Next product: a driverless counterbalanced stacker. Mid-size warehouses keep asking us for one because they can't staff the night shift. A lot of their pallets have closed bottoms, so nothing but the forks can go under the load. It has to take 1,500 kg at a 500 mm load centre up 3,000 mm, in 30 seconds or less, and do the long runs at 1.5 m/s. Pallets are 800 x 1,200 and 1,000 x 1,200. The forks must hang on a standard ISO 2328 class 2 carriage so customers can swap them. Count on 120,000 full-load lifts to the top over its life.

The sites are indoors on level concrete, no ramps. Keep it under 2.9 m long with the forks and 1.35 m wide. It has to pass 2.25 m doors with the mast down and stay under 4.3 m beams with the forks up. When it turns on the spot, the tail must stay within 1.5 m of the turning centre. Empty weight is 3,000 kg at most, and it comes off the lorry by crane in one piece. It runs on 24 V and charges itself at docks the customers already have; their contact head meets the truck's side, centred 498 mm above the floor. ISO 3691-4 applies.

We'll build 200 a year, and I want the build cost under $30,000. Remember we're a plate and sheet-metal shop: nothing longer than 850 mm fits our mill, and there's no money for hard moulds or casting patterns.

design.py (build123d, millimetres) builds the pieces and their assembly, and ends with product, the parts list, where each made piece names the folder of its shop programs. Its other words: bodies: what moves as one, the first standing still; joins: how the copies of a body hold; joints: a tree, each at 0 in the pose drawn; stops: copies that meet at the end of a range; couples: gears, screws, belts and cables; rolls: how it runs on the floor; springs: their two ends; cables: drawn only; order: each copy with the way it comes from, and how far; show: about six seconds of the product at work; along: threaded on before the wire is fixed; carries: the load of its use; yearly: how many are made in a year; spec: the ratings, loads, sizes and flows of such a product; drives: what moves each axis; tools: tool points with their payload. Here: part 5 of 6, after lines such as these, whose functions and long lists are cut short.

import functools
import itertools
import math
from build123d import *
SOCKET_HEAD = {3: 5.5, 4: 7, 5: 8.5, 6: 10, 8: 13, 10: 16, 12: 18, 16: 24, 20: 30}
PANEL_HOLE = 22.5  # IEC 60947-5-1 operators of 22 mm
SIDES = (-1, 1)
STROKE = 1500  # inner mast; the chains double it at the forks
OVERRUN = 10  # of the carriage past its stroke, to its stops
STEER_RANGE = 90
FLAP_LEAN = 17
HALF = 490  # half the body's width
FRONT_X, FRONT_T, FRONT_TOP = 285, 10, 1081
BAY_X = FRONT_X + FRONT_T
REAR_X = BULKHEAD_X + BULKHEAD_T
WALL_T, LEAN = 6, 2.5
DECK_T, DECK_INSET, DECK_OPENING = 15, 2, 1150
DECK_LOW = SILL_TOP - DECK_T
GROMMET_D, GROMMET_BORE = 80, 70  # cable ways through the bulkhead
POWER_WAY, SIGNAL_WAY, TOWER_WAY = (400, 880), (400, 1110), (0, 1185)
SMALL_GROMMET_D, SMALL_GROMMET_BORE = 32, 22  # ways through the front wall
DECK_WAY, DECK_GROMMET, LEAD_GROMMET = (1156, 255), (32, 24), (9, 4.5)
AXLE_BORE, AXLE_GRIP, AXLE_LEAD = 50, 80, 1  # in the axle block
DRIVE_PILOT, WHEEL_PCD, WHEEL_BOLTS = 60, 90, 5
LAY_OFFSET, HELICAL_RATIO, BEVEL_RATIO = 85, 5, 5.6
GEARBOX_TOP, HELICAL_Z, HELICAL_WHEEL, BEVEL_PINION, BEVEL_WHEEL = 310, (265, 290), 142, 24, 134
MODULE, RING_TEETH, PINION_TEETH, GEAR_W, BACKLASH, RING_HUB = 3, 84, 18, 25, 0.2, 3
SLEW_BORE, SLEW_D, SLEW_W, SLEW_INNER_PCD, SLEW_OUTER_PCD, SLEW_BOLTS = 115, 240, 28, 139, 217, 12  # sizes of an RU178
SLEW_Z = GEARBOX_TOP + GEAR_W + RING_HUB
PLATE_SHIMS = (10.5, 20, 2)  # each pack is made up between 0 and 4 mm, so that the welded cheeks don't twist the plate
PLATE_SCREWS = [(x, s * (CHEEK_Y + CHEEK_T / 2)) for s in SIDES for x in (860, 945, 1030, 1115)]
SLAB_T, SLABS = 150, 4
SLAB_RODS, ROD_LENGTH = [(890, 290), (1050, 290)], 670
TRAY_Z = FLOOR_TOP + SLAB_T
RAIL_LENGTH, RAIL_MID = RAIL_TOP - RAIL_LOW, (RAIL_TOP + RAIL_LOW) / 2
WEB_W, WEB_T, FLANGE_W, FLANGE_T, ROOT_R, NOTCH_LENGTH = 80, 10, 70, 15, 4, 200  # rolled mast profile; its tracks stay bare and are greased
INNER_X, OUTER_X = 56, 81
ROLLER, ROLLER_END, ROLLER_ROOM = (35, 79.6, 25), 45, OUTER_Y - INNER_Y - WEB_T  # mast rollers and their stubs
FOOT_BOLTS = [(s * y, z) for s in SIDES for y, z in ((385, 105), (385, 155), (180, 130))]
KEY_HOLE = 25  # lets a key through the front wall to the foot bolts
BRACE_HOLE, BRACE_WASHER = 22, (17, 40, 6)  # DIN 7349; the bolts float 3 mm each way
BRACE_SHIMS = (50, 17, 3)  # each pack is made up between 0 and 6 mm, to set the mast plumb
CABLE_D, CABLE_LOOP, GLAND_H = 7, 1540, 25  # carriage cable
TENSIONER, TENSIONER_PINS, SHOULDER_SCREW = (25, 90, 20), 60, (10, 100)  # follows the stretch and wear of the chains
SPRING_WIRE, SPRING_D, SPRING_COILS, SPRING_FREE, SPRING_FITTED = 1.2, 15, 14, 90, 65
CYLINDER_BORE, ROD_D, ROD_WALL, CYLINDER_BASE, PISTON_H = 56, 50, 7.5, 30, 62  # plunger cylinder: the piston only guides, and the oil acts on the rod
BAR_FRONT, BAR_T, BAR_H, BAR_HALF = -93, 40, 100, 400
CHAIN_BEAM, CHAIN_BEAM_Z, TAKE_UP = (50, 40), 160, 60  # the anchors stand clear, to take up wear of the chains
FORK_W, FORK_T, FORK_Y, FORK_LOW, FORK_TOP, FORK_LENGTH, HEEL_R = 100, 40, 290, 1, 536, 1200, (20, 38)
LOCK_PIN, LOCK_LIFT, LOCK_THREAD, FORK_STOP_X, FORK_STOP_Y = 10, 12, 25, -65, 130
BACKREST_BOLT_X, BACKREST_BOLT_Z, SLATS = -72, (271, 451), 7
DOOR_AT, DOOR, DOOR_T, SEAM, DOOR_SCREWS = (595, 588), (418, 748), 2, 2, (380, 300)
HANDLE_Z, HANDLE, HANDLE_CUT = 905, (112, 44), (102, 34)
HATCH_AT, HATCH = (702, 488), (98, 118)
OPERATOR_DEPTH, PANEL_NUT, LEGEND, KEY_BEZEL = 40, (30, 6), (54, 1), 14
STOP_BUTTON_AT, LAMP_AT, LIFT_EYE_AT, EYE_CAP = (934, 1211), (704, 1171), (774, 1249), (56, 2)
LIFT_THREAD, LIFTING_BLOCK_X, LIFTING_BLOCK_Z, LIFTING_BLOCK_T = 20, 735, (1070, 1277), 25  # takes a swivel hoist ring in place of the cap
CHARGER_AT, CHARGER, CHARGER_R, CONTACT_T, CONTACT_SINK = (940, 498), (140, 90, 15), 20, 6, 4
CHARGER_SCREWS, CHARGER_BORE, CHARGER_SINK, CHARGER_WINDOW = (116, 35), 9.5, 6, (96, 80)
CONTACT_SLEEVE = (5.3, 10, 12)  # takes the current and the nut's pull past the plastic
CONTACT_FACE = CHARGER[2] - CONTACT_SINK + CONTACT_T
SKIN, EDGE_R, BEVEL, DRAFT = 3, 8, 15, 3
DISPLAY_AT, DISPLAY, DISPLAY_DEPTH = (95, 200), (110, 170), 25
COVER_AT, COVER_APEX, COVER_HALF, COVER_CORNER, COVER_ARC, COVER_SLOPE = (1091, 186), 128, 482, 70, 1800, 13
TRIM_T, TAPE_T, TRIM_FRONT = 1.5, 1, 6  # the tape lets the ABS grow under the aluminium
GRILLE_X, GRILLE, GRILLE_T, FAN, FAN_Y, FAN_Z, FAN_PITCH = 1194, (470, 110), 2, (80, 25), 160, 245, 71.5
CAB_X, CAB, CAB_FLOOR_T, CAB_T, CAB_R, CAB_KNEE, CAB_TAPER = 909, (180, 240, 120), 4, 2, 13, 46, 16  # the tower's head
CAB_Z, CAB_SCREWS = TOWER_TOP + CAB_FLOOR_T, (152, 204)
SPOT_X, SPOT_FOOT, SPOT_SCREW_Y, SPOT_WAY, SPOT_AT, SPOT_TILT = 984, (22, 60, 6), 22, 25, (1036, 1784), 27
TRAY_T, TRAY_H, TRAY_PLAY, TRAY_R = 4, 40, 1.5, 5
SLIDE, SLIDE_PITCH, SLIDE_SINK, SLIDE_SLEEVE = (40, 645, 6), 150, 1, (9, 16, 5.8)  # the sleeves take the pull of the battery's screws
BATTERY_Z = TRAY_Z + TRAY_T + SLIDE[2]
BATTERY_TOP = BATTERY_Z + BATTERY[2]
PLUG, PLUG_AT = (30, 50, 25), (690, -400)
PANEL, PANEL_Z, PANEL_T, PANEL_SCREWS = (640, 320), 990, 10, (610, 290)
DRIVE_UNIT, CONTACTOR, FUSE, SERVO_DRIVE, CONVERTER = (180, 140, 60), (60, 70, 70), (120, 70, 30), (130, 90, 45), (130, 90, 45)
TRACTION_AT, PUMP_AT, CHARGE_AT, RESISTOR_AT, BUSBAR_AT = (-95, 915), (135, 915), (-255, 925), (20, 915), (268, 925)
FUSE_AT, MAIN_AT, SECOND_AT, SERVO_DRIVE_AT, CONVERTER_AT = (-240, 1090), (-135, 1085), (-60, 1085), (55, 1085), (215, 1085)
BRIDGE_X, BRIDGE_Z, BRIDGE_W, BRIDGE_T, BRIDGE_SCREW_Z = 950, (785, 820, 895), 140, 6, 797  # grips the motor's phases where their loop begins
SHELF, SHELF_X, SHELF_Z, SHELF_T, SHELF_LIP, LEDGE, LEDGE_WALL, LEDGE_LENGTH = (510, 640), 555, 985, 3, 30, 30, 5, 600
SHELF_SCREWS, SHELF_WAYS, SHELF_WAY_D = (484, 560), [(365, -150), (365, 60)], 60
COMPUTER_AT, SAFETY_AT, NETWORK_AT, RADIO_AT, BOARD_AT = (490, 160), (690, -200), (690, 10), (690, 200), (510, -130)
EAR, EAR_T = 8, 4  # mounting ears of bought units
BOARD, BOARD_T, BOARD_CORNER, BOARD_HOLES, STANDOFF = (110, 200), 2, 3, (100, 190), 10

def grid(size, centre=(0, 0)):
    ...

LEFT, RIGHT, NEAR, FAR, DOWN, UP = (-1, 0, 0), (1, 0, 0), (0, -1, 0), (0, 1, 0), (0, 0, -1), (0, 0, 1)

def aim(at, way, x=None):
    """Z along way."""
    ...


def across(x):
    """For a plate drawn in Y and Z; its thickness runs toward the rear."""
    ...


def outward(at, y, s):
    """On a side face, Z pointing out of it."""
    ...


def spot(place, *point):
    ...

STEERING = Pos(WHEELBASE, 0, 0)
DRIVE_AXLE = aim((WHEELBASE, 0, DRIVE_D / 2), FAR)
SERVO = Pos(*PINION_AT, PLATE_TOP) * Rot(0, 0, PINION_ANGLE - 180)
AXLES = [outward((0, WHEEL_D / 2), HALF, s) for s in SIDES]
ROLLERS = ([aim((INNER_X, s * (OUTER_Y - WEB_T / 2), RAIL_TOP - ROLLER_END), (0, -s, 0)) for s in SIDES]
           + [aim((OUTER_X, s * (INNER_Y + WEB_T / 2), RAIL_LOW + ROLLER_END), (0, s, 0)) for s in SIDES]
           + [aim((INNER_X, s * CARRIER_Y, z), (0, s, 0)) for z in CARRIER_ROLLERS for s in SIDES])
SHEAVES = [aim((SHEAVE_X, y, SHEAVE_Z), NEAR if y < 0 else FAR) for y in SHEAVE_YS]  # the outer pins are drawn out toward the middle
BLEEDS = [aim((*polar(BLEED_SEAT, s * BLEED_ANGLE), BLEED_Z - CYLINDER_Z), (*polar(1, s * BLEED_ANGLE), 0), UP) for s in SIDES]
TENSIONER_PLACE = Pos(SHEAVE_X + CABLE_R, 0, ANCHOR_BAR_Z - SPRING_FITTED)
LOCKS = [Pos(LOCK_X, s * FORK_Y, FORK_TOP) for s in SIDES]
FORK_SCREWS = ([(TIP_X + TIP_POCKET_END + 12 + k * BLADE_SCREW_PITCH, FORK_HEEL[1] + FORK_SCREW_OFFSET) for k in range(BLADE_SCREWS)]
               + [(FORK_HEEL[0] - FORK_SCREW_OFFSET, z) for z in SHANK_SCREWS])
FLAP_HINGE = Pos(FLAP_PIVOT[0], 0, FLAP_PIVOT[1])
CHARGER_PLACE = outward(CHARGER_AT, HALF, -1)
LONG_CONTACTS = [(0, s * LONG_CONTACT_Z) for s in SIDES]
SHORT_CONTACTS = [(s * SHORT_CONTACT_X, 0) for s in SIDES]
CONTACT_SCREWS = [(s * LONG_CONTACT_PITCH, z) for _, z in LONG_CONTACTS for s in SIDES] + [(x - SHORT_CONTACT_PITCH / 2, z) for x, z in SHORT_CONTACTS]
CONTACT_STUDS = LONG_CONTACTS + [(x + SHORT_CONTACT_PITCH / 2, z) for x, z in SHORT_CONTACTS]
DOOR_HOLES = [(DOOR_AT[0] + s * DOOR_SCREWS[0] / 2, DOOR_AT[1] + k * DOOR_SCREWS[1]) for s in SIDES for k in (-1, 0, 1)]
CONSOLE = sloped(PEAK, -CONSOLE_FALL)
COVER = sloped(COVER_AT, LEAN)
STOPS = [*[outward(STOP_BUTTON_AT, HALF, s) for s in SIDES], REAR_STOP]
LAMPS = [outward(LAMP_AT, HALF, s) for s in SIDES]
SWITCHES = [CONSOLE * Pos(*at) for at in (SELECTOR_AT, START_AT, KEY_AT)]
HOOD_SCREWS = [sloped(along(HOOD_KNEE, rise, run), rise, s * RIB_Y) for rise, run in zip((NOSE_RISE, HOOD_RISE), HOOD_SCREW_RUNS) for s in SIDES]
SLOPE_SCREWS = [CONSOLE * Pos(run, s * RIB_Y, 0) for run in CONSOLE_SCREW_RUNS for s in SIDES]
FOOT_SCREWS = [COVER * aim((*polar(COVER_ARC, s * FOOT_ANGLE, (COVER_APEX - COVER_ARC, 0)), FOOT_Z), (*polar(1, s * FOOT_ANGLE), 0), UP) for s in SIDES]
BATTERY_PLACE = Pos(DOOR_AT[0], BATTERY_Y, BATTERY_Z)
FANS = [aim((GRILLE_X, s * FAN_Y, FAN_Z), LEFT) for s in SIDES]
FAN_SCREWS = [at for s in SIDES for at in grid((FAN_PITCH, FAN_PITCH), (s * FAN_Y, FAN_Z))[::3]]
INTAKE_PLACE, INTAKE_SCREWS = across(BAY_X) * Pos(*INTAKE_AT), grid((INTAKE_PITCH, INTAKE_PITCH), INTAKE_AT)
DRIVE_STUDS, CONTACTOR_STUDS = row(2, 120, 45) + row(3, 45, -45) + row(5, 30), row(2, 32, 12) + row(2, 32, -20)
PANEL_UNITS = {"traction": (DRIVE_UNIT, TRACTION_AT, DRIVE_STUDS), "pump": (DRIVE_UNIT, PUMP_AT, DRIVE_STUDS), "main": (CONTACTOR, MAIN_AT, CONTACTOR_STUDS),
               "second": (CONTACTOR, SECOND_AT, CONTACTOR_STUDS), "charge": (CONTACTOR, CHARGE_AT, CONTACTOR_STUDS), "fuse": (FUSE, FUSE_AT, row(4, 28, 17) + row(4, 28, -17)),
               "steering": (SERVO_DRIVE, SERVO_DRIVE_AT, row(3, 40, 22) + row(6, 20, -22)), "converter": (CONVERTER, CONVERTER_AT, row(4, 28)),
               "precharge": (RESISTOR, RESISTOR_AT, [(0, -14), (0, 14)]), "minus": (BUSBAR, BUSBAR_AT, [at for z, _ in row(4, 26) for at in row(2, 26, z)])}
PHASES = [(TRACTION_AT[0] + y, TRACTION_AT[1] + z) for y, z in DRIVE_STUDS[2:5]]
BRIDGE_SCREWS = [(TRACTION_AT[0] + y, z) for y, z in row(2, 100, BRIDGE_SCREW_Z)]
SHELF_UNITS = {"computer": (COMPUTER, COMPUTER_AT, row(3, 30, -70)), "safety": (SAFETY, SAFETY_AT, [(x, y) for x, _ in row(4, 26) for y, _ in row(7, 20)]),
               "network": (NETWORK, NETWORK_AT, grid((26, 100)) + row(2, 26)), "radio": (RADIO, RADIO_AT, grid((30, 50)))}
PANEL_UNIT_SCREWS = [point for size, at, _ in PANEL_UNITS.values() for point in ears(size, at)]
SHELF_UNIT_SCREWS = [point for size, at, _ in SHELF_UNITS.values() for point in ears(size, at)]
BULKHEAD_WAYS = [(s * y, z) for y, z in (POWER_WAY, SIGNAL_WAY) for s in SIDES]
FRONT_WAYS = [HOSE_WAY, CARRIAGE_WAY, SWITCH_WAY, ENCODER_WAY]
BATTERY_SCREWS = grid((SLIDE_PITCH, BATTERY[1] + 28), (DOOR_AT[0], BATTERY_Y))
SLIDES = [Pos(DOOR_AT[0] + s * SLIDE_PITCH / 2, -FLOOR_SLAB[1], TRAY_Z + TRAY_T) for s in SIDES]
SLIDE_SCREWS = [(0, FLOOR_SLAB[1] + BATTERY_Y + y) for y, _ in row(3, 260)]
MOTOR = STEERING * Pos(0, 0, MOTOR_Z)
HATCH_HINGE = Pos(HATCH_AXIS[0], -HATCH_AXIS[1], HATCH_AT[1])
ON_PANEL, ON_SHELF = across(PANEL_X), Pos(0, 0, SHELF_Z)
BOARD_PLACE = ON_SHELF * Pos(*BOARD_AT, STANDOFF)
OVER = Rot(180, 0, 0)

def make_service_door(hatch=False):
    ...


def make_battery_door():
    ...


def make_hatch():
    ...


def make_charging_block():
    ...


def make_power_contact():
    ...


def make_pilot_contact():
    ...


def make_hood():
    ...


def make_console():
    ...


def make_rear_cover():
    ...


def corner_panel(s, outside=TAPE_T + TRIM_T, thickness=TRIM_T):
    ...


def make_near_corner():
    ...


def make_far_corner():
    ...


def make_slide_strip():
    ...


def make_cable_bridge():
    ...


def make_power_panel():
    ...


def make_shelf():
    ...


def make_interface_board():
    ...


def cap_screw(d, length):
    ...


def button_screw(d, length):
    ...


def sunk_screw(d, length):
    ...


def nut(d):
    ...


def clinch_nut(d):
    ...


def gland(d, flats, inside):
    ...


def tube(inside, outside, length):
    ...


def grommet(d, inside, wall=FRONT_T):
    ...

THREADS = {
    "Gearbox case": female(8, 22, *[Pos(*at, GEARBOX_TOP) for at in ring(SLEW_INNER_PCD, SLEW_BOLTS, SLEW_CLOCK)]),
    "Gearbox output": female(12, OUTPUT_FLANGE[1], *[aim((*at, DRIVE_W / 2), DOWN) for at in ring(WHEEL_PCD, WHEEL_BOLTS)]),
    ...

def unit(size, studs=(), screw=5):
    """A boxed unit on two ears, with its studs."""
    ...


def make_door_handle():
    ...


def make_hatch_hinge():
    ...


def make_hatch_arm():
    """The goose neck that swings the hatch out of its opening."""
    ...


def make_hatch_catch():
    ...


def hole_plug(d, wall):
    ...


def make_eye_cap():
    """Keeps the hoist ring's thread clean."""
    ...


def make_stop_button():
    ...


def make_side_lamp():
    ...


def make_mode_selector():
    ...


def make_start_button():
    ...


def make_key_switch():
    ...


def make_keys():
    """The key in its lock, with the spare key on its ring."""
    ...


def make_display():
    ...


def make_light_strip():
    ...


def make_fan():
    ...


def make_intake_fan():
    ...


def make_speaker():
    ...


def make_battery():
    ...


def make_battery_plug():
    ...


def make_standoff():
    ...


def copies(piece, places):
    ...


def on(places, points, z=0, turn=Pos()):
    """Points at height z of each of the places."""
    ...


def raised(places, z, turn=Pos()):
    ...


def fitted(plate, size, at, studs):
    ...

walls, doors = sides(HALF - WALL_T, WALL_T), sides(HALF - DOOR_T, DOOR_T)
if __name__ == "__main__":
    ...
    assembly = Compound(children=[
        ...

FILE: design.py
        *copies(make_slide_strip(), SLIDES),  # Slide strip
        *copies(sunk_screw(4, 8), on(SLIDES, SLIDE_SCREWS, SLIDE[2] - SLIDE_SINK)),  # Slide screw
        *copies(tube(*SLIDE_SLEEVE), on([Pos()], BATTERY_SCREWS, TRAY_Z + TRAY_T)),  # Slide sleeve
        BATTERY_PLACE * make_battery(),  # Battery-1
        *copies(cap_screw(8, 30), on([Pos()], BATTERY_SCREWS, BATTERY_Z + TRAY_T)),  # Battery screw
        Pos(*PLUG_AT, BATTERY_TOP) * make_battery_plug(),  # Battery plug-1
        across(REAR_X) * make_power_panel(),  # Power panel-1
        *copies(cap_screw(6, 20), on([ON_PANEL], grid(PANEL_SCREWS, (0, PANEL_Z)))),  # Panel screw
        fitted(ON_PANEL, *PANEL_UNITS["traction"]),  # Traction drive-1
        fitted(ON_PANEL, *PANEL_UNITS["pump"]),  # Pump drive-1
        *copies(unit(CONTACTOR, CONTACTOR_STUDS), on([ON_PANEL], [MAIN_AT, SECOND_AT, CHARGE_AT])),  # Contactor
        fitted(ON_PANEL, *PANEL_UNITS["fuse"]),  # Main fuse-1
        fitted(ON_PANEL, *PANEL_UNITS["steering"]),  # Steering drive-1
        fitted(ON_PANEL, *PANEL_UNITS["converter"]),  # Converter-1
        fitted(ON_PANEL, *PANEL_UNITS["precharge"]),  # Precharge resistor-1
        fitted(ON_PANEL, *PANEL_UNITS["minus"]),  # Busbar-1
        Pos() * make_cable_bridge(),  # Cable bridge-1
        *copies(cap_screw(6, 16), on([across(REAR_X)], BRIDGE_SCREWS, BRIDGE_T)),  # Bridge screw
        *copies(gland(20, 24, 12), on([across(BRIDGE_X)], PHASES)),  # Phase gland
        ON_SHELF * make_shelf(),  # Shelf-1
        *copies(cap_screw(5, 10), on([ON_SHELF], grid(SHELF_SCREWS, (SHELF_X, 0))) + on([ON_SHELF], SHELF_UNIT_SCREWS, EAR_T)),  # Shelf screw
        fitted(ON_SHELF, *SHELF_UNITS["computer"]),  # Computer-1
        fitted(ON_SHELF, *SHELF_UNITS["safety"]),  # Safety controller-1
        fitted(ON_SHELF, *SHELF_UNITS["network"]),  # Network switch-1
        fitted(ON_SHELF, *SHELF_UNITS["radio"]),  # Radio-1
        *copies(cap_screw(5, 12), on([ON_PANEL], PANEL_UNIT_SCREWS, EAR_T)),  # Unit screw
        *copies(make_standoff(), on([ON_SHELF], grid(BOARD_HOLES, BOARD_AT))),  # Standoff
        *copies(clinch_nut(3), on([ON_SHELF], grid(BOARD_HOLES, BOARD_AT), -SHELF_T, OVER)),  # Standoff nut
        BOARD_PLACE * make_interface_board(),  # Interface board-1
        *copies(cap_screw(3, 6), on([BOARD_PLACE], grid(BOARD_HOLES), BOARD_T)),  # Board screw
        *copies(grommet(GROMMET_D, GROMMET_BORE), on([across(REAR_X)], BULKHEAD_WAYS, 0, OVER)),  # Grommet
        *copies(grommet(SMALL_GROMMET_D, SMALL_GROMMET_BORE), on([across(BAY_X)], FRONT_WAYS, 0, OVER) + on([across(REAR_X)], [TOWER_WAY], 0, OVER)),  # Small grommet
        *copies(grommet(*DECK_GROMMET, DECK_T), [Pos(DECK_WAY[0], s * DECK_WAY[1], DECK_LOW) for s in SIDES]),  # Deck grommet
        Pos(SPOT_X - SPOT_WAY, 0, CAB_Z) * OVER * grommet(*LEAD_GROMMET, CAB_FLOOR_T),  # Lead grommet-1
        FANS[0] * make_speaker(),  # Speaker-1
        FANS[1] * make_fan(),  # Fan-1
        *copies(button_screw(4, 12), on([across(GRILLE_X)], FAN_SCREWS, GRILLE_T)),  # Fan screw
        INTAKE_PLACE * make_intake_fan(),  # Intake fan-1
        *copies(button_screw(4, 20), on([across(FRONT_X)], INTAKE_SCREWS, 0, OVER)),  # Intake screw
        CHARGER_PLACE * make_charging_block(),  # Charging block-1
        *copies(cap_screw(5, 16), on([CHARGER_PLACE], grid(CHARGER_SCREWS), CHARGER[2] - CHARGER_SINK)),  # Charger screw
        *copies(make_power_contact(), on([CHARGER_PLACE], LONG_CONTACTS, CHARGER[2] - CONTACT_SINK)),  # Power contact
        *copies(make_pilot_contact(), on([CHARGER_PLACE], SHORT_CONTACTS, CHARGER[2] - CONTACT_SINK)),  # Pilot contact
        *copies(sunk_screw(4, 16), on([CHARGER_PLACE], CONTACT_SCREWS, CONTACT_FACE)),  # Contact screw
        *copies(sunk_screw(5, 30), on([CHARGER_PLACE], CONTACT_STUDS, CONTACT_FACE)),  # Contact stud
        *copies(tube(*CONTACT_SLEEVE), on([CHARGER_PLACE], CONTACT_STUDS, CONTACT_FACE - CONTACT_T, OVER)),  # Contact sleeve
        *copies(nut(5), on([CHARGER_PLACE], CONTACT_STUDS, CONTACT_FACE - CONTACT_T - CONTACT_SLEEVE[2], OVER)),  # Contact nut
        # Covers, doors and controls
        Pos() * make_hood(),  # Hood-1
        CONSOLE * make_console(),  # Console-1
        COVER * make_rear_cover(),  # Rear cover-1
        COVER * corner_panel(-1, TAPE_T, TAPE_T),  # Near tape-1
        COVER * corner_panel(1, TAPE_T, TAPE_T),  # Far tape-1
        COVER * make_near_corner(),  # Near corner-1
        COVER * make_far_corner(),  # Far corner-1
        COVER * Pos(COVER_APEX, 0) * make_light_strip(),  # Light strip-1
        *copies(button_screw(5, 12), HOOD_SCREWS + SLOPE_SCREWS + FOOT_SCREWS),  # Cover screw

        doors[0] * make_battery_door(),  # Battery door-1
        doors[1] * make_service_door(),  # Service door-1
        *copies(make_door_handle(), [outward((DOOR_AT[0], HANDLE_Z), HALF, s) for s in SIDES]),  # Door handle
        *copies(button_screw(6, 8), [outward(at, HALF, s) for s in SIDES for at in DOOR_HOLES]),  # Door screw
        doors[0] * Pos(*HATCH_AT) * make_hatch(),  # Hatch-1
        HATCH_HINGE * make_hatch_hinge(),  # Hatch hinge-1
        HATCH_HINGE * make_hatch_arm(),  # Hatch arm-1
        doors[0] * Pos(HATCH_AT[0] - HATCH[0] / 2, HATCH_AT[1] + HATCH[1] / 4) * make_hatch_catch(),  # Hatch catch-1
        *copies(make_eye_cap(), [outward(LIFT_EYE_AT, HALF, s) for s in SIDES]),  # Eye cap
        *copies(hole_plug(KEY_HOLE, FRONT_T), on([across(BAY_X)], FOOT_BOLTS)),  # Key plug
        *copies(tube(PANEL_HOLE, *LEGEND), STOPS),  # Legend ring
        *copies(make_stop_button(), raised(STOPS, LEGEND[1])),  # Stop button
        *copies(make_side_lamp(), LAMPS),  # Side lamp
        SWITCHES[0] * make_mode_selector(),  # Mode selector-1
        SWITCHES[1] * make_start_button(),  # Start button-1
        SWITCHES[2] * make_key_switch(),  # Key switch-1
        SWITCHES[2] * Pos(0, 0, KEY_BEZEL) * make_keys(),  # Keys-1
        *copies(tube(22, *PANEL_NUT), raised(STOPS[:2] + LAMPS, -WALL_T, OVER) + raised(SWITCHES + STOPS[2:], -SKIN, OVER)),  # Panel nut
        CONSOLE * Pos(*DISPLAY_AT) * make_display(),  # Display-1
    ])


# ---- Parts list

BODY, MAST, BRIGHT, BLACK = "#474848 paint", "#2b2b2c paint", "zinc steel", "#1c1c1c plastic"
S235, S355, SHEET, ALLOY, ALUMINIUM = "mild steel S235", "structural steel S355", "steel DC01", "alloy steel 42CrMo4", "aluminium 5052-H32"

# Material, finish, and the pieces with their counts
MADE = [
    (S355, BODY, {"Floor": 1, "Sill": 2, "Mast support": 2, "Cross plate": 1, "Front wall": 1, "Cheek": 2, "Deck": 1, "Drive plate": 1, "Axle block": 2, "Lifting block": 2}),
    (S235, BODY, {"Bulkhead": 1, "Charging wall": 1, "Side wall": 1, "Door strip": 4, "Recess plate": 2, "Stop block": 3, "Wheel guard": 2, "Encoder plate": 1, "Top rib": 2,
                  "Hood bracket": 2, "Cover foot": 2, "Grille": 1, "Tower base": 1, "Ledge": 2, "Rear weight": SLABS, "Upper weight": SLABS, "Floor weight": 2, "Wheel hub": 2,
                  "Hub cap": 2, "Bumper plate": 1, "Bumper post": 2, "Skirt": 1, "Near bracket": 1, "Far bracket": 1}),
    (SHEET, BODY, {"Battery door": 1, "Service door": 1, "Hatch": 1}),
    (S355, MAST, {"Roller stub": 8, "Foot tie": 1, "Lower brace": 2, "Upper brace": 2, "Brace tie": 1, "Anchor bar": 1, "Cylinder seat": 2, "Inner tie": 2, "Head lug": 2,
                  "Crosshead": 1, "Sheave cheek": 6, "Fork bar": 2, "Carriage post": 2, "Roller carrier": 2, "Carriage stop": 2, "Chain beam": 1}),
    (S235, MAST, {"Pipe bar": 1, "Lift vane": 1, "Switch block": 1, "Near fork cover": 1, "Far fork cover": 1, "Wire arm": 1, "Arm rib": 1, "Pallet flap": 1,
                  "Tower foot": 1, "Tower column": 1, "Tower back": 1, "Head floor": 1}),
    (S235, "#3c3c3c paint", {"Upper tie": 1, "Mast head": 1, "Clamp lug": 2, "Cable guide": 1, "Cylinder clamp": 2, "Clamp rib": 2, "Oil pipe": 2,
                             "Backrest plate": 2, "Backrest hoop": 1, "Backrest rail": 1, "Backrest slat": SLATS}),
    (SHEET, "#333334 paint", {"Head cover": 1, "Head end": 2}),
    (ALLOY, "steel", {"Ring gear": 1, "Pinion": 1, "Sheave pin": 3, "Stub axle": 2}),
    (S355, BRIGHT, {"Drive hub": 1, "Motor adapter": 1, "Wheel spacer": 2, "Axle washer": 4, "End washer": 4, "Sheave spacer": 6, "Bearing spacer": 1, "Lug sleeve": 1}),
    ("steel C45", "blackened steel", {"Sheave": 3}),
    (S235, BRIGHT, {"Battery tray": 1, "Cable bridge": 1}),
    ("spring steel", "steel", {"Cable spring": 2}),
    ("PTFE", "white plastic", {"Slide strip": 2}),
    ("phosphor bronze", "bronze", {"Thrust pad": 8}),
    ("brass C260", "brass", {"Power contact": 2, "Pilot contact": 2}),
    ("acetal (POM)", "#4a4a4a plastic", {"Charging block": 1, "Tensioner": 1}),
    (ALUMINIUM, "aluminium", {"Power panel": 1, "Shelf": 1}),
    (ALUMINIUM, "#b9b7aa paint", {"Near corner": 1, "Far corner": 1}),
    ("ABS", "#414243 plastic", {"Hood": 1, "Console": 1, "Rear cover": 1}),
    ("FR4", "green", {"Interface board": 1}),
]

# Count and standard; screws in the drive, the wheels, the mast and the carriage are set with thread locker
FASTENERS = {
    "Weight rod": (4, f"ROD M20x{ROD_LENGTH}"), "Weight washer": (8, "ISO7089 M20"), "Weight nut": (8, "ISO4032 M20"), "Weight bolt": (4, "ISO4762 M20x170"),
    "Axle screw": (4, "ISO10642 M12x30"), "Slewing screw": (SLEW_BOLTS, "ISO10642 M8x45"), "Wheel bolt": (WHEEL_BOLTS, "ISO4762 M12x35"),
    "Gearbox bolt": (SLEW_BOLTS, "ISO4762 M8x110"), "Stop lug": (1, "ISO4762 M12x25"), "Motor screw": (4, "ISO4762 M8x30"), "Servo screw": (4, "ISO4762 M6x25"),
    "End screw": (3, "ISO10642 M6x16"), "Pad screw": (8, "ISO10642 M6x20"), "Foot bolt": (6, "ISO4762 M16x45"), "Brace bolt": (4, "ISO4762 M16x40"),
    "Block screw": (6, "ISO4762 M10x40"), "Anchor nut": (10, "ISO4032 M16"), "Cylinder screw": (2, "ISO4762 M12x60"), "Rod screw": (2, "ISO10642 M12x70"), "Pack screw": (2, "ISO4762 M10x25"),
    "Plate screw": (8, "ISO4762 M10x70"), "Sensor screw": (8, "ISO10642 M3x12"), "Backrest bolt": (4, "ISO4762 M12x30"), "Flap screw": (2, "ISO7380 M4x8"),
    "Bar screw": (4, "ISO4762 M5x12"), "Junction screw": (2, "ISO4762 M4x12"), "Bumper screw": (8, "ISO10642 M8x20"), "Scanner screw": (4, "ISO7380 M4x10"),
    "Rear lidar screw": (2, "ISO4762 M4x25"), "Tower bolt": (4, "ISO4762 M8x16"), "Tower screw": (6, "ISO7380 M4x8"), "Spotlight screw": (2, "ISO7380 M4x10"),
    "Tray screw": (4, "ISO10642 M4x16"), "Battery screw": (4, "ISO4762 M8x30"), "Panel screw": (4, "ISO4762 M6x20"), "Shelf screw": (12, "ISO4762 M5x10"),
    "Unit screw": (20, "ISO4762 M5x12"), "Board screw": (4, "ISO4762 M3x6"), "Fan screw": (4, "ISO7380 M4x12"), "Contact screw": (6, "ISO10642 M4x16"),
    "Contact stud": (4, "ISO10642 M5x30"), "Contact nut": (4, "ISO4032 M5"), "Antenna nut": (2, "ISO4032 M8"), "Switch nut": (4, "ISO4035 M12x1"),
    "Pipe screw": (4, "ISO4762 M6x25"), "Tower nut": (10, "CLINCH M4"), "Clinch nut": (10, "CLINCH M5"), "Standoff nut": (4, "CLINCH M3"),
    "Pinion screw": (1, "ISO10642 M6x50"), "Slide screw": (6, "ISO10642 M4x8"), "Bridge screw": (2, "ISO4762 M6x16"), "Intake screw": (4, "ISO7380 M4x20"),
}
BLACK_FASTENERS = {
    "Clamp screw": (4, "ISO4762 M8x20"), "Encoder screw": (4, "ISO10642 M3x10"), "Bracket screw": (4, "ISO7380 M6x12"), "Head end screw": (4, "ISO7380 M4x8"),
    "Lidar screw": (4, "ISO7380 M4x10"), "Charger screw": (4, "ISO4762 M5x16"), "Cover screw": (10, "ISO7380 M5x12"), "Door screw": (12, "ISO7380 M6x8"),
    "Fork stop": (2, "ISO4762 M8x12"), "Fork screw": (2 * len(FORK_SCREWS), "ISO10642 M4x10"),
}

# What is ordered, its material, and its pieces with count, finish and grams
UNITS = [
    ("press-on tyre 210 x 100 x 160, polyurethane 95 Shore A on a steel band", "steel", {"Load tyre": (2, "#b5330f plastic", 3200)}),
    ("press-on tyre 250 x 80 x 180, polyurethane 95 Shore A on a steel band", "steel", {"Drive tyre": (1, "#8f2a0c plastic", 3500)}),
    ("ball bearing 6309-2RS C4", "steel", {"Wheel inner ring": (4, "steel", 330), "Wheel outer ring": (4, "steel", 500)}),
    ("double-row ball bearing 3305-2RS C3", "steel", {"Sheave inner ring": (3, "steel", 140), "Sheave outer ring": (3, "steel", 210)}),
    ("needle roller bearing NA4907-2RS C3", "steel", {"Pinion inner ring": (1, "steel", 60), "Pinion outer ring": (1, "steel", 120)}),
    ("circlip DIN 471 35 x 1.5", "spring steel", {"Circlip": (1, "blackened steel", 5)}),
    *[(f"hot-rolled mast profile I {WEB_W + 2 * FLANGE_T} x {FLANGE_W}, S450, straightened, track {WEB_W} +0.5, cut to {RAIL_LENGTH} and notched {hand.lower()}-hand", "steel",
       {f"{hand} rail": (2, MAST, 43400)}) for hand in ("Left", "Right")],
    ("shim rings DIN 988 35 x 45, pack of 2 mm", "steel", {"Roller shim": (8, "steel", 10)}),
    ("shim ring DIN 988 25 x 35 x 1", "steel", {"Sheave shim": (6, "steel", 4)}),
    ("shim washers {} x {}, pack of {} mm".format(*PLATE_SHIMS), "steel", {"Plate shim": (len(PLATE_SCREWS), "steel", 4)}),
    ("slotted shims {0} x {0}, slot {1}, pack of {2} mm".format(*BRACE_SHIMS), "stainless steel 304", {"Brace shim": (4, "stainless steel", 46)}),
    ("heavy washer DIN 7349, {} x {} x {}".format(*BRACE_WASHER), "steel", {"Brace washer": (4, BRIGHT, 48)}),
    *[(f"forged fork ISO 2328 2A {FORK_W} x {FORK_T} x {FORK_LENGTH}, 1250 kg at 500, tempered and tested to ISO 2330, with milled sensor pocket and open cable groove, {hand}-hand",
       "steel", {f"{name} fork": (1, MAST, 52000)}) for name, hand in (("Near", "left"), ("Far", "right"))],
    ("sealed mast roller bearing 35 x 79.6 x 25", "steel", {"Roller inner ring": (8, "steel", 250), "Roller": (8, "blackened steel", 420)}),
    ("crossed roller slewing bearing 115 x 240 x 28, sealed, outer ring tapped", "steel", {"Slewing inner ring": (1, "steel", 2800), "Slewing outer ring": (1, "steel", 4000)}),
    ("helical bevel wheel gearbox 28:1, 600 Nm", "steel", {"Gearbox case": (1, "#30343a paint", 15000), "Gearbox input": (1, "steel", 350),
                                                          "Gearbox lay shaft": (1, "steel", 2900), "Gearbox output": (1, "steel", 3500)}),
    ("AC traction motor 24 V 2.5 kW 3200 rpm with 20 Nm spring brake, terminal box with cord grips and two-channel safety encoder", "steel",
     {"Traction stator": (1, "#30343a paint", 18000), "Traction rotor": (1, "steel", 7500), "Traction brake": (1, BRIGHT, 3200), "Traction encoder": (1, BLACK, 200)}),
    ("servo motor 24 V 400 W with absolute safety encoder and 50:1 planetary gearbox", "steel", {"Steering servo": (1, "#1c1c1c paint", 4200), "Steering shaft": (1, "steel", 400)}),
    ("inductive proximity switch M12 x 1, 4 mm, 24 V", "brass", {"Proximity switch": (4, "nickel", 25)}),
    (f"single-acting hydraulic plunger cylinder, hollow rod {ROD_D} x {ROD_WALL}, stroke {STROKE}, 160 bar, with hose-burst valve", "steel",
     {"Cylinder barrel": (2, "#3c3c3c paint", 11000), "Cylinder rod": (2, "chrome", 13400)}),
    ("clamp liner, rubber strip 70 x 8", "rubber NBR", {"Clamp liner": (2, "black rubber", 110)}),
    ("bleed screw M8 x 1 with sealing ring", "steel", {"Bleed screw": (4, BRIGHT, 6)}),
    ("hydraulic cross 10L with cutting rings and test point", "steel", {"Oil cross": (1, "blackened steel", 180)}),
    ("adjustable hydraulic elbow 10L with standpipe and cutting ring", "steel", {"Oil elbow": (2, "blackened steel", 80)}),
    ("pressure sensor 160 bar, M14 x 1.5, 24 V, output 0 to 10 V", "stainless steel 304", {"Pressure sensor": (1, "stainless steel", 90)}),
    ("pipe clamp half DIN 3015, 10 mm", "PP", {"Pipe clamp": (4, BLACK, 9)}),
    ("hydraulic power pack 24 V 3 kW, 14 l/min, 160 bar, with filled 10 l tank, check valve, relief valve set to 120 bar and proportional lowering valve", "steel",
     {"Power pack": (1, "#30343a paint", 29000)}),
    ("leaf chain anchor bolt M16 for LH0846", "steel", {"Chain anchor": (4, "blackened steel", 350)}),
    ("shoulder screw ISO 7379 {} x {}, M8".format(*SHOULDER_SCREW), "steel", {"Shoulder screw": (2, "blackened steel", 75)}),
    ("two-channel draw-wire safety encoder 3.5 m, 24 V", "aluminium", {"Height encoder": (1, "#3c3c3c paint", 700)}),
    ("sprung fork latch M16 x 1.5, pin 10, 12 lift", "steel", {"Fork lock": (2, "blackened steel", 35), "Lock pin": (2, "blackened steel", 80)}),
    ("fork tip photoelectric and contact sensor 24 V with M8 plug", "ABS", {"Fork sensor": (2, "#2b2b2c plastic", 140)}),
    ("spring hinge with limit switch 24 V", "steel", {"Flap hinge": (1, "blackened steel", 330), "Flap leaf": (1, "blackened steel", 140)}),
    ("3D pallet lidar with built-in pallet finding, field 70 degrees wide and 50 high, 24 V 3 W", "ABS", {"Pallet lidar": (1, BLACK, 180)}),
    ("CANopen sensor box 24 V, four short-circuit-proof ports", "PA6", {"Junction box": (1, BLACK, 160)}),
    ("safety contact edge 25 mm, 8k2", "rubber EPDM", {"Safety edge": (1, "#2a2a2a rubber", 550)}),
    ("safety laser scanner 270 degrees 24 V 4 W", "PC", {"Corner scanner": (2, BLACK, 300)}),
    ("obstacle lidar 24 V 3 W", "PC", {"Rear lidar": (1, "#1d3a52 plastic", 250)}),
    ("navigation lidar 360 degrees 24 V 10 W", "PC", {"Navigation lidar": (1, "#3a2a2a plastic", 850), "Lidar window": (1, "#f0322a plastic", 40)}),
    ("blue warning spotlight 24 V 6 W", "aluminium", {"Spotlight": (1, "#1c1c1c paint", 320)}),
    ("Wi-Fi antenna 2.4 and 5 GHz with M8 stud", "ABS", {"Antenna": (2, BLACK, 20)}),
    ("LiFePO4 battery 24 V 250 Ah with protection board, thermistors, pull handle, charging socket and 320 A plug", "steel",
     {"Battery": (1, "#23405f paint", 110000), "Battery plug": (1, "#b02020 plastic", 220)}),
    ("AC motor controller 24 V 350 A with safe torque off and brake output", "aluminium", {"Traction drive": (1, BLACK, 1700)}),
    ("DC pump controller 24 V 250 A with safe torque off", "aluminium", {"Pump drive": (1, BLACK, 1500)}),
    ("contactor 24 V 300 A with mirror contact", "PA6", {"Contactor": (3, BLACK, 560)}),
    ("precharge resistor 10 Ohm 50 W in an aluminium case", "aluminium", {"Precharge resistor": (1, "aluminium", 35)}),
    ("busbar 400 A, eight studs on an insulating base", "PA6", {"Busbar": (1, BLACK, 420)}),
    ("cable gland M20 x 1.5", "PA6", {"Phase gland": (3, BLACK, 12)}),
    ("fuse box with 250 A main fuse and 100, 30, 15 and 2 A branch fuses", "PA6", {"Main fuse": (1, BLACK, 280)}),
    ("servo drive 24 V 25 A, 50 A peak, with safe torque off", "aluminium", {"Steering drive": (1, "aluminium", 450)}),
    ("isolated DC/DC converter 24 V to 24 V 250 W with remote input", "aluminium", {"Converter": (1, "aluminium", 600)}),
    ("fanless navigation computer 24 V 40 W", "aluminium", {"Computer": (1, "aluminium", 1800)}),
    ("two-channel safety controller 24 V 5 W with speed and position monitoring, monitored reset and mode inputs", "PC", {"Safety controller": (1, "#e8c010 plastic", 450)}),
    ("PoE Ethernet switch, 8 ports, 24 V 4 W", "aluminium", {"Network switch": (1, "#23405f paint", 350)}),
    ("Wi-Fi client 24 V 5 W", "aluminium", {"Radio": (1, "aluminium", 280)}),
    ("hexagon standoff M3 x 10, male and female", "brass", {"Standoff": (4, "brass", 2)}),
    (f"cable grommet {GROMMET_D}/{GROMMET_BORE}", "rubber EPDM", {"Grommet": (4, "black rubber", 25)}),
    (f"cable grommet {SMALL_GROMMET_D}/{SMALL_GROMMET_BORE}", "rubber EPDM", {"Small grommet": (5, "black rubber", 8)}),
    ("cable grommet {}/{}".format(*DECK_GROMMET), "rubber EPDM", {"Deck grommet": (2, "black rubber", 9)}),
    ("cable grommet {}/{}".format(*LEAD_GROMMET), "rubber EPDM", {"Lead grommet": (1, "black rubber", 1)}),
    ("fan 80 x 25, 24 V 2 W", "PBT-GF30", {"Fan": (1, BLACK, 85)}),
    ("fan 120 x 38, 24 V 7 W", "PBT-GF30", {"Intake fan": (1, BLACK, 290)}),
    ("voice alarm speaker 24 V 5 W", "ABS", {"Speaker": (1, BLACK, 150)}),
    ("LED light strip 24 V 4 W", "PC", {"Light strip": (1, "#1f6fb0 plastic", 35)}),
    ("snap-in flush pull 112 x 44", "ABS", {"Door handle": (2, "#b4b4ac plastic", 22)}),
    ("weld-on concealed hinge", "steel", {"Hatch hinge": (1, BODY, 40), "Hatch arm": (1, BODY, 90)}),
    ("adhesive magnetic catch", "ABS", {"Hatch catch": (1, BLACK, 15)}),
    (f"screw plug M{LIFT_THREAD} with flange {EYE_CAP[0]}", "PA6", {"Eye cap": (2, "#474848 plastic", 14)}),
    (f"hole plug {KEY_HOLE}", "PA6", {"Key plug": (6, BLACK, 3)}),
    (f"double-sided acrylic foam tape {TAPE_T} mm, off the roll", "foam", {"Near tape": (1, "#3c3c3c rubber", 180), "Far tape": (1, "#3c3c3c rubber", 180)}),
    ("spacer sleeve {1} x {0} x {2}".format(*CONTACT_SLEEVE), "brass", {"Contact sleeve": (4, "brass", 6)}),
    ("spacer sleeve {1} x {0} x {2}".format(*SLIDE_SLEEVE), "steel", {"Slide sleeve": (4, BRIGHT, 6)}),
    ("emergency stop legend ring 54", "PC", {"Legend ring": (3, "#e0b018 plastic", 2)}),
    ("emergency stop button 22 mm, two NC contacts 24 V", "PC", {"Stop button": (3, "#c81e1e plastic", 45)}),
    ("LED dome lamp 22 mm 24 V 1 W", "PC", {"Side lamp": (2, "#0c9a3c plastic", 40)}),
    ("selector switch 22 mm 24 V, two channels", "PC", {"Mode selector": (1, BLACK, 30)}),
    ("push button 22 mm 24 V", "stainless steel 304", {"Start button": (1, "stainless steel", 30)}),
    ("key switch 22 mm 24 V with two keys", "zinc", {"Key switch": (1, BLACK, 55), "Keys": (1, "#55544e paint", 16)}),
    ("panel nut M22 x 1", "PA6", {"Panel nut": (8, BLACK, 2)}),
    ("snap-in touch display 7 inch 24 V 6 W", "ABS", {"Display": (1, BLACK, 420)}),
]

PIECES, COUNTS = {}, {}
for material, finish, pieces in MADE:
    PIECES |= {name: {"folder": name.lower().replace(" ", "_"), "material": material, "finish": finish} for name in pieces}
    COUNTS |= pieces
for table, finish in ((FASTENERS, BRIGHT), (BLACK_FASTENERS, "blackened steel")):
    for name, (count, standard) in table.items():
        PIECES[name], COUNTS[name] = {"bought": standard, "finish": finish}, count
PIECES["Gland"], COUNTS["Gland"] = {"bought": "GLAND M16", "finish": BLACK}, 2
for ordered, material, pieces in UNITS:
    for name, (count, finish, grams) in pieces.items():
        PIECES[name], COUNTS[name] = {"bought": ordered, "material": material, "finish": finish, "grams": grams, "threads": THREADS.get(name, [])}, count
PIECES["Circlip"]["flexible"] = True


def each(*names):
    """Copies: "Sill" gives all of them, "Sill-2" one, and "Roller stub-5:8" the fifth to the eighth."""
    found = []
    for entry in names:
        name, _, span = entry.partition("-")
        first, _, last = (span or f"1:{COUNTS[name]}").partition(":")
        found += [f"{name}-{k}" for k in range(int(first), int(last or first) + 1)]
    return found


def joined(how, *pairs):
    """Copies of the two names are paired in turn; the shorter list is shared out evenly."""
    out = []
    for one, two in ((each(a), each(b)) for a, b in pairs):
        count = max(len(one), len(two))
        out += [[one[k * len(one) // count], two[k * len(two) // count], how] for k in range(count)]
    return out


def put(way, travel, *names):
    return {"put": [copy for name in names for copy in ([name] if name[0] == "@" else each(name))], "from": list(way), "travel": travel}


def shunted(step, moved, move):
    """The step, taken while those copies stand off their place."""
    return step | {"aside": dict.fromkeys(moved, move)}


def via(name, *path):
    return {"put": [name], "path": list(path)}


def group(name, *steps):
    return {"group": name, "steps": list(steps)}


def axis_of(place):
    return tuple(place.z_axis.direction)


def hinge(name, on_body, place, **words):
    return {"name": name, "type": "hinge", "on": on_body, "moves": name, "at": spot(place), "axis": axis_of(place), **words}


RAILS = ["Left rail-1", "Right rail-1", "Right rail-2", "Left rail-2"]  # outer near and far, inner near and far
ROLLER_BODIES = 2 * ["chassis"] + 2 * ["inner mast"] + 4 * ["carriage"]
HANDS, OUT = {1: "near", 2: "far"}, {1: NEAR, 2: FAR}
WHEEL_NAMES = [f"{name} wheel" for name in HANDS.values()]
FORKS, FORK_COVERS = each("Near fork", "Far fork"), each("Near fork cover", "Far fork cover")
COVER_SCREWS = [f"Fork screw-{k * len(FORK_SCREWS) + 1}:{(k + 1) * len(FORK_SCREWS)}" for k in (0, 1)]
FORK_RANGE = [FORK_STOP_Y + SOCKET_HEAD[8] / 2 + FORK_W / 2 - FORK_Y, BAR_HALF - FORK_W / 2 - FORK_Y]
TENSIONER_RANGE = [SPRING_FITTED + TENSIONER[2] - SHOULDER_SCREW[1], SPRING_FITTED - GLAND_H]
BODIES = {
    "chassis": [],
    "steering": each("Slewing inner ring", "Ring gear", "Gearbox case", "Motor adapter", "Gearbox bolt", "Lug sleeve", "Stop lug", "Traction stator", "Traction brake", "Traction encoder", "Motor screw"),
    "drive wheel": each("Gearbox output", "Drive hub", "Drive tyre", "Wheel bolt"),
    "lay shaft": each("Gearbox lay shaft"),
    "rotor": each("Traction rotor", "Gearbox input"),
    "pinion": each("Steering shaft", "Pinion", "Pinion inner ring", "Circlip", "End washer-4", "Pinion screw"),
    **{name: each(f"Wheel hub-{k}", f"Load tyre-{k}", f"Hub cap-{k}", f"Wheel outer ring-{2 * k - 1}:{2 * k}") for k, name in enumerate(WHEEL_NAMES, 1)},
    "inner mast": each(*RAILS[2:], "Roller stub-3:4", "Roller shim-3:4", "Roller inner ring-3:4", "Thrust pad-3:4", "Pad screw-3:4", "Inner tie", "Lift vane", "Head lug",
                       "Crosshead", "Mast head", "Sheave cheek", "Sheave inner ring", "Sheave spacer", "Sheave shim", "Sheave pin", "End washer-1:3", "End screw",
                       "Cylinder rod", "Rod screw"),
    "carriage": each("Fork bar", "Carriage post", "Roller carrier", "Carriage stop", "Chain beam", "Wire arm", "Arm rib", "Roller stub-5:8", "Roller shim-5:8", "Roller inner ring-5:8",
                     "Thrust pad-5:8", "Pad screw-5:8", "Chain anchor-3:4", "Anchor nut-3:4", "Anchor nut-7:10", "Gland-2", "Fork stop", "Backrest plate", "Backrest hoop", "Backrest rail",
                     "Backrest slat", "Backrest bolt", "Flap hinge", "Pallet lidar", "Bar screw", "Junction box", "Junction screw"),
    "tensioner": each("Tensioner", "Gland-1"),
    **{f"{name} fork": each(FORKS[k - 1], FORK_COVERS[k - 1], COVER_SCREWS[k - 1], f"Fork lock-{k}", f"Fork sensor-{k}", f"Sensor screw-{4 * k - 3}:{4 * k}") for k, name in HANDS.items()},
    **{f"{name} lock": [f"Lock pin-{k}"] for k, name in HANDS.items()},
    **{f"roller {k}": [copy] for k, copy in enumerate(each("Roller"), 1)},
    **{f"sheave {k}": each(f"Sheave-{k}", f"Sheave outer ring-{k}") for k in (1, 2, 3)},
    "flap": each("Flap leaf", "Pallet flap", "Flap screw"),
    "hatch": each("Hatch", "Hatch arm"),
}

JOINS = [
    # MAG welds of the chassis
    *joined("weld", ("Floor", "Sill"), ("Mast support", "Sill"), ("Mast support", "Floor"), ("Cross plate", "Floor"), ("Cross plate", "Mast support"), ("Front wall", "Sill"),
            ("Front wall", "Mast support"), ("Front wall", "Floor"), ("Bulkhead", "Floor"), ("Bulkhead", "Sill"), ("Cheek", "Bulkhead"), ("Deck", "Cheek"), ("Deck", "Sill"), ("Deck", "Bulkhead"),
            ("Recess plate", "Deck"), ("Bumper post", "Deck"), ("Skirt", "Deck"), ("Axle block", "Sill"), ("Axle block", "Mast support"), ("Lifting block", "Bulkhead"), ("Wheel guard", "Sill"),
            ("Encoder plate", "Axle block-1"), ("Top rib", "Bulkhead"), ("Hood bracket", "Front wall"), ("Cover foot", "Deck"), ("Grille", "Deck"), ("Tower base", "Bulkhead"),
            ("Ledge-1", "Front wall"), ("Ledge-2", "Bulkhead"),
            *[(wall, other) for k, wall in enumerate(("Charging wall", "Side wall"), 1) for other in (f"Sill-{k}", "Front wall", "Bulkhead", f"Lifting block-{k}", f"Door strip-{2 * k - 1}:{2 * k}")]),
    # MAG welds of the masts and the carriage
    *joined("weld", *zip(each("Roller stub"), RAILS), *zip(each("Cylinder seat"), RAILS), *zip(each("Head lug"), RAILS[2:]),
            *[pair for name in ("Lower brace", "Upper brace", "Clamp lug") for pair in zip(each(name), RAILS)],
            *[(name, rail) for name in ("Foot tie", "Upper tie", "Anchor bar", "Pipe bar") for rail in RAILS[:2]], *[("Inner tie", rail) for rail in RAILS[2:]],
            ("Brace tie", "Lower brace"), ("Brace tie", "Upper brace"), ("Lift vane", "Inner tie-1"), ("Cable guide", "Clamp lug-1"), ("Switch block", "Anchor bar"),
            ("Arm rib", "Wire arm"), ("Arm rib", "Roller carrier-1"), ("Carriage stop", "Roller carrier"),
            *[("Crosshead", other) for other in (*RAILS[2:], "Head lug")], ("Mast head", "Crosshead"), ("Sheave cheek", "Crosshead"), ("Clamp rib", "Cylinder clamp"),
            *[(bar, name) for bar in each("Fork bar") for name in ("Carriage post", "Roller carrier")], ("Chain beam", "Roller carrier"), ("Wire arm", "Roller carrier-1"),
            ("Roller stub-5:6", "Roller carrier"), ("Roller stub-7:8", "Roller carrier"),
            ("Backrest hoop", "Backrest plate"), ("Backrest rail", "Backrest plate"), ("Backrest rail", "Backrest hoop"), ("Backrest slat", "Backrest rail"), ("Backrest slat", "Backrest hoop")),
    # TIG welds of the sheet metal
    *joined("weld", ("Tower column", "Tower foot"), ("Tower column", "Head floor"), ("Head end", "Head cover"), ("Hatch hinge", "Battery door"), ("Hatch arm", "Hatch")),
    *joined("press", ("Load tyre", "Wheel hub"), ("Drive tyre", "Drive hub"), ("Wheel outer ring", "Wheel hub"), ("Hub cap", "Wheel hub"), ("Sheave outer ring", "Sheave"),
            ("Tower nut-1:6", "Tower back"), ("Tower nut-7:8", "Head end-2"), ("Tower nut-9:10", "Head end-1"), ("Clinch nut-1:2", "Cover foot"), ("Clinch nut-3:10", "Shelf"),
            ("Standoff nut", "Shelf"), ("Grommet", "Bulkhead"), ("Small grommet-1:4", "Front wall"), ("Small grommet-5", "Bulkhead"), ("Deck grommet", "Deck"), ("Lead grommet", "Head floor"),
            ("Pinion outer ring", "Drive plate"), ("Pinion inner ring", "Pinion"), ("Stub axle", "Axle block")),
    *joined("press", ("Traction rotor", "Gearbox input")),  # a keyed push fit
    *joined("crimp", ("Oil pipe", "Oil cross"), ("Oil pipe", "Oil elbow"), ("Oil elbow", "Cylinder barrel")),  # cutting rings under union nuts, which can be undone
    *joined("glue", ("Clamp liner", "Cylinder clamp"), ("Safety edge", "Bumper plate"), ("Light strip", "Rear cover"), ("Hatch catch", "Battery door"),
            *[(f"{name} tape", other) for name in ("Near", "Far") for other in ("Rear cover", f"{name} corner")]),
    *joined("snap", ("Door handle-1", "Battery door"), ("Door handle-2", "Service door"), ("Display", "Console"), ("Key plug", "Front wall"), ("Circlip", "Pinion")),
]

JOINTS = [
    hinge("steering", "chassis", STEERING * Pos(0, 0, SLEW_Z), range=[-STEER_RANGE, STEER_RANGE]),
    hinge("pinion", "chassis", SERVO),
    hinge("drive wheel", "steering", DRIVE_AXLE),
    hinge("lay shaft", "steering", STEERING * Pos(0, LAY_OFFSET, HELICAL_Z[0])),
    hinge("rotor", "steering", MOTOR),
    *[hinge(name, "chassis", aim(spot(axle), FAR)) for name, axle in zip(WHEEL_NAMES, AXLES)],
    {"name": "lift", "type": "slide", "on": "chassis", "moves": "inner mast", "at": (INNER_X, 0, RAIL_MID), "axis": UP, "range": [0, STROKE]},
    {"name": "carriage", "type": "slide", "on": "inner mast", "moves": "carriage", "at": (INNER_X, 0, CHAIN_BEAM_Z), "axis": UP, "range": [0, STROKE + OVERRUN]},
    {"name": "tensioner", "type": "slide", "on": "chassis", "moves": "tensioner", "at": spot(TENSIONER_PLACE), "axis": UP, "range": TENSIONER_RANGE,
     "holds_by": "load"},  # the cable pulls it up against its springs
    *[hinge(f"roller {k}", body, place) for k, (body, place) in enumerate(zip(ROLLER_BODIES, ROLLERS), 1)],
    *[hinge(f"sheave {k}", "inner mast", place) for k, place in enumerate(SHEAVES, 1)],
    *[{"name": f"{name} fork", "type": "slide", "on": "carriage", "moves": f"{name} fork", "at": spot(LOCKS[k - 1]), "axis": OUT[k], "range": FORK_RANGE,
       "after": {f"{name} lock": LOCK_LIFT}, "holds_by": [f"Lock pin-{k}", "Fork bar-2"]} for k, name in HANDS.items()],
    *[{"name": f"{name} lock", "type": "slide", "on": f"{name} fork", "moves": f"{name} lock", "at": spot(LOCKS[k - 1]), "axis": UP, "range": [0, LOCK_LIFT],
       "holds_by": "hand"} for k, name in HANDS.items()],  # the plunger's own spring returns it
    hinge("flap", "carriage", FLAP_HINGE * aim((0, 0, 0), NEAR), range=[0, FLAP_LEAN], holds_by="load"),  # the pallet pushes it in against the hinge's own spring
    hinge("hatch", "chassis", HATCH_HINGE, range=[0, 90], holds_by="hand"),  # the magnetic catch keeps it shut
]

STOPS_OF_JOINTS = [
    *[{"joint": f"{name} fork", "at": end, "between": [FORKS[k - 1], f"{stop}-{k}"]} for k, name in HANDS.items() for end, stop in zip(FORK_RANGE, ("Fork stop", "Backrest plate"))],
    {"joint": "carriage", "at": STROKE + OVERRUN, "between": ["Carriage stop-1", "Crosshead-1"]},
    *[{"joint": "tensioner", "at": end, "between": pair} for end, pair in zip(TENSIONER_RANGE, (["Tensioner-1", "Shoulder screw-1"], ["Gland-1", "Anchor bar-1"]))],
]

COUPLES = [
    {"follows": "pinion", "drive": "steering", "ratio": -RING_TEETH / PINION_TEETH, "between": each("Pinion", "Ring gear")},
    {"follows": "lay shaft", "drive": "drive wheel", "ratio": BEVEL_RATIO, "between": each("Gearbox lay shaft", "Gearbox output"), "unit": True},
    {"follows": "rotor", "drive": "lay shaft", "ratio": -HELICAL_RATIO, "between": each("Gearbox input", "Gearbox lay shaft"), "unit": True},
    {"follows": "carriage", "drive": "lift", "ratio": 1, "cable": True},
]

# ---- Order of assembly

def outwards(travel, *names):
    """The near half of the copies comes from the near side, the rest from the far side."""
    return [put(way, travel, *copies[k * len(copies) // 2:(k + 1) * len(copies) // 2]) for copies in map(each, names) for k, way in enumerate((NEAR, FAR))]


def along_axes(travel, name, places):
    return [put(axis_of(place), travel, copy) for copy, place in zip(each(name), places)]


def roller_steps(*numbers):
    return [put(axis_of(ROLLERS[k - 1]), 40, *[f"{name}-{k}" for name in names]) for names in (["Roller shim"], ["Roller inner ring", "Roller"], ["Thrust pad"], ["Pad screw"]) for k in numbers]


def placed(*steps):
    """The copies that those steps put in."""
    return [copy for step in steps for copy in (placed(*step["steps"]) if "group" in step else step["put"]) if copy[0] != "@"]


def rail(k):
    return group(f"rail {k}", {"put": [RAILS[k - 1]]}, put(axis_of(ROLLERS[k - 1]), 40, f"Roller stub-{k}"))


def sheave(k):
    out, back = axis_of(SHEAVES[k - 1]), axis_of(SHEAVES[k - 1] * OVER)
    return [group(f"sheave {k}", {"put": [f"Sheave-{k}"]}, put(out, 40, f"Sheave inner ring-{k}", f"Sheave outer ring-{k}"),
                  *[put(way, 20, f"{name}-{n}") for name in ("Sheave spacer", "Sheave shim") for way, n in ((back, 2 * k - 1), (out, 2 * k))]),
            put(LEFT, 170, f"@sheave {k}"), put(back, 64, f"Sheave pin-{k}"), put(out, 20, f"End washer-{k}"), put(out, 20, f"End screw-{k}")]


def wheel(k):
    rings = lambda n: (f"Wheel inner ring-{n}", f"Wheel outer ring-{n}")
    return [group(f"wheel {k}", {"put": [f"Wheel hub-{k}"]}, put(OUT[3 - k], 110, f"Load tyre-{k}"), put(OUT[3 - k], 40, *rings(2 * k - 1)), put(OUT[k], 90, f"Wheel spacer-{k}"),
                  put(OUT[k], 60, *rings(2 * k))),
            put(OUT[k], AXLE_GRIP + 5, f"Stub axle-{k}"), *[put(OUT[3 - k], 40, f"{name}-{k + 2}") for name in ("Axle washer", "Axle screw")],
            *[put(OUT[k], 120, name) for name in (f"@wheel {k}", f"Axle washer-{k}", f"Axle screw-{k}", f"Hub cap-{k}")]]


def fork(k):
    return [group(f"fork {k}", {"put": [FORKS[k - 1]]}, put(DOWN, 40, f"Fork sensor-{k}"), put(NEAR, 20, f"Sensor screw-{4 * k - 3}:{4 * k}"),
                  put(OUT[3 - k], 20, FORK_COVERS[k - 1]), put(OUT[3 - k], 20, COVER_SCREWS[k - 1])),
            put(OUT[k], 180, f"@fork {k}"), put(UP, 70, f"Fork lock-{k}", f"Lock pin-{k}")]

WELD_CHASSIS = [
    {"put": ["Floor-1"]}, *outwards(50, "Sill"), put(LEFT, 50, "Axle block"), put(UP, 150, "Mast support"), put(UP, 150, "Cross plate"), put(UP, 1000, "Front wall"), put(RIGHT, 200, "Bulkhead"),
    put(RIGHT, 50, "Cheek"), put(RIGHT, 450, "Deck"), put(DOWN, 120, "Recess plate", "Bumper post"), put(DOWN, 120, "Skirt"),
    *outwards(40, "Wheel guard"), put(UP, 80, "Encoder plate", "Top rib", "Grille", "Tower base"), put(RIGHT, 50, "Hood bracket", "Ledge-1"), put(LEFT, 50, "Ledge-2"),
    *[group(f"foot {k}", {"put": [f"Cover foot-{k}"]}, put(axis_of(place * OVER), 20, f"Clinch nut-{k}")) for k, place in enumerate(FOOT_SCREWS, 1)], put(UP, 80, "@foot 1", "@foot 2"),
    *[step for k, wall in ((1, "Charging wall"), (2, "Side wall")) for step in (put(OUT[k], 30, wall), put(OUT[k], 30, f"Door strip-{2 * k - 1}:{2 * k}"))],
    put(UP, 220, "Lifting block"),
]
WELD_OUTER_MAST = [
    rail(1), rail(2), {"put": ["@rail 1", "@rail 2"]}, put(RIGHT, 120, "Foot tie", "Upper tie", "Lower brace", "Upper brace", "Clamp lug", "Pipe bar"), put(UP, 80, "Anchor bar"), put(RIGHT, 30, "Brace tie"),
    put(FAR, 30, "Cable guide"), put(DOWN, 30, "Switch block"), *outwards(100, "Cylinder seat"),
]
WELD_INNER_MAST = group(
    "inner mast",
    rail(3), rail(4), {"put": ["@rail 3", "@rail 4"]}, put(RIGHT, 30, "Inner tie", "Head lug"), put(RIGHT, 20, "Lift vane"),
    group("head", {"put": ["Crosshead-1"]}, put(RIGHT, 200, "Mast head"), put(DOWN, 30, "Sheave cheek")), put(UP, 180, "@head"),
)
# The stubs of the two masts pass each other while only the rails' notched ends overlap. The inner mast is then run down past its place, which bares all four stubs for their rollers
NEST_MASTS = [
    via("@inner mast", (0, 0, RAIL_LENGTH - NOTCH_LENGTH + 50), (15, 0, 0), (0, 0, NOTCH_LENGTH)),
    *[shunted(step, placed(WELD_INNER_MAST), (0, 0, -2 * ROLLER_END)) for step in roller_steps(1, 2)],
    *[shunted(step, placed(*WELD_OUTER_MAST, *roller_steps(1, 2)), (0, 0, 2 * ROLLER_END)) for step in roller_steps(3, 4)],
]
HANG_SHEAVES = [step for k in (2, 1, 3) for step in sheave(k)]
INNER_MAST = placed(WELD_INNER_MAST, *roller_steps(3, 4), *HANG_SHEAVES)
BUILD_MAST = group(
    "mast",
    *WELD_OUTER_MAST, WELD_INNER_MAST, *NEST_MASTS,
    shunted(put(UP, 180, "Chain anchor-1:2"), placed(WELD_INNER_MAST, *roller_steps(3, 4)), (0, 0, 300)),
    put(DOWN, 130, "Anchor nut-1:2"), put(DOWN, 130, "Anchor nut-5:6"), put(RIGHT, 40, "Proximity switch-4"), put(RIGHT, 20, "Switch nut-4"),
    group("tensioner", {"put": ["Tensioner-1"]}, put(UP, 20, "Gland-1"), put(UP, 70, "Cable spring"), put(DOWN, 125, "Shoulder screw")), put(DOWN, 120, "@tensioner"), *HANG_SHEAVES,
    *[group(f"clamp {k}", {"put": [f"Cylinder clamp-{k}"]}, put(OUT[k], 30, f"Clamp rib-{k}"), put(UP, 80, f"Clamp liner-{k}")) for k in OUT],
    *[group(f"cylinder {k}", {"put": [f"Cylinder barrel-{k}", f"Cylinder rod-{k}"]}, put(UP, 450, f"@clamp {k}"),
            *[put(axis_of(place), 15, f"Bleed screw-{2 * k - 1 + n}") for n, place in enumerate(BLEEDS)]) for k in OUT],
    *[shunted(put(OUT[k], 90, f"@cylinder {k}"), INNER_MAST, (0, 0, 150)) for k in OUT], put(DOWN, 65, "Cylinder screw"), put(UP, 75, "Rod screw"), *outwards(30, "Clamp screw"),
    group("pipes", {"put": ["Oil cross-1"]}, *outwards(30, "Oil pipe", "Oil elbow")),
    *[put(RIGHT, 40, name) for name in ("Pipe clamp-1:2", "@pipes", "Pipe clamp-3:4", "Pipe screw")],
)
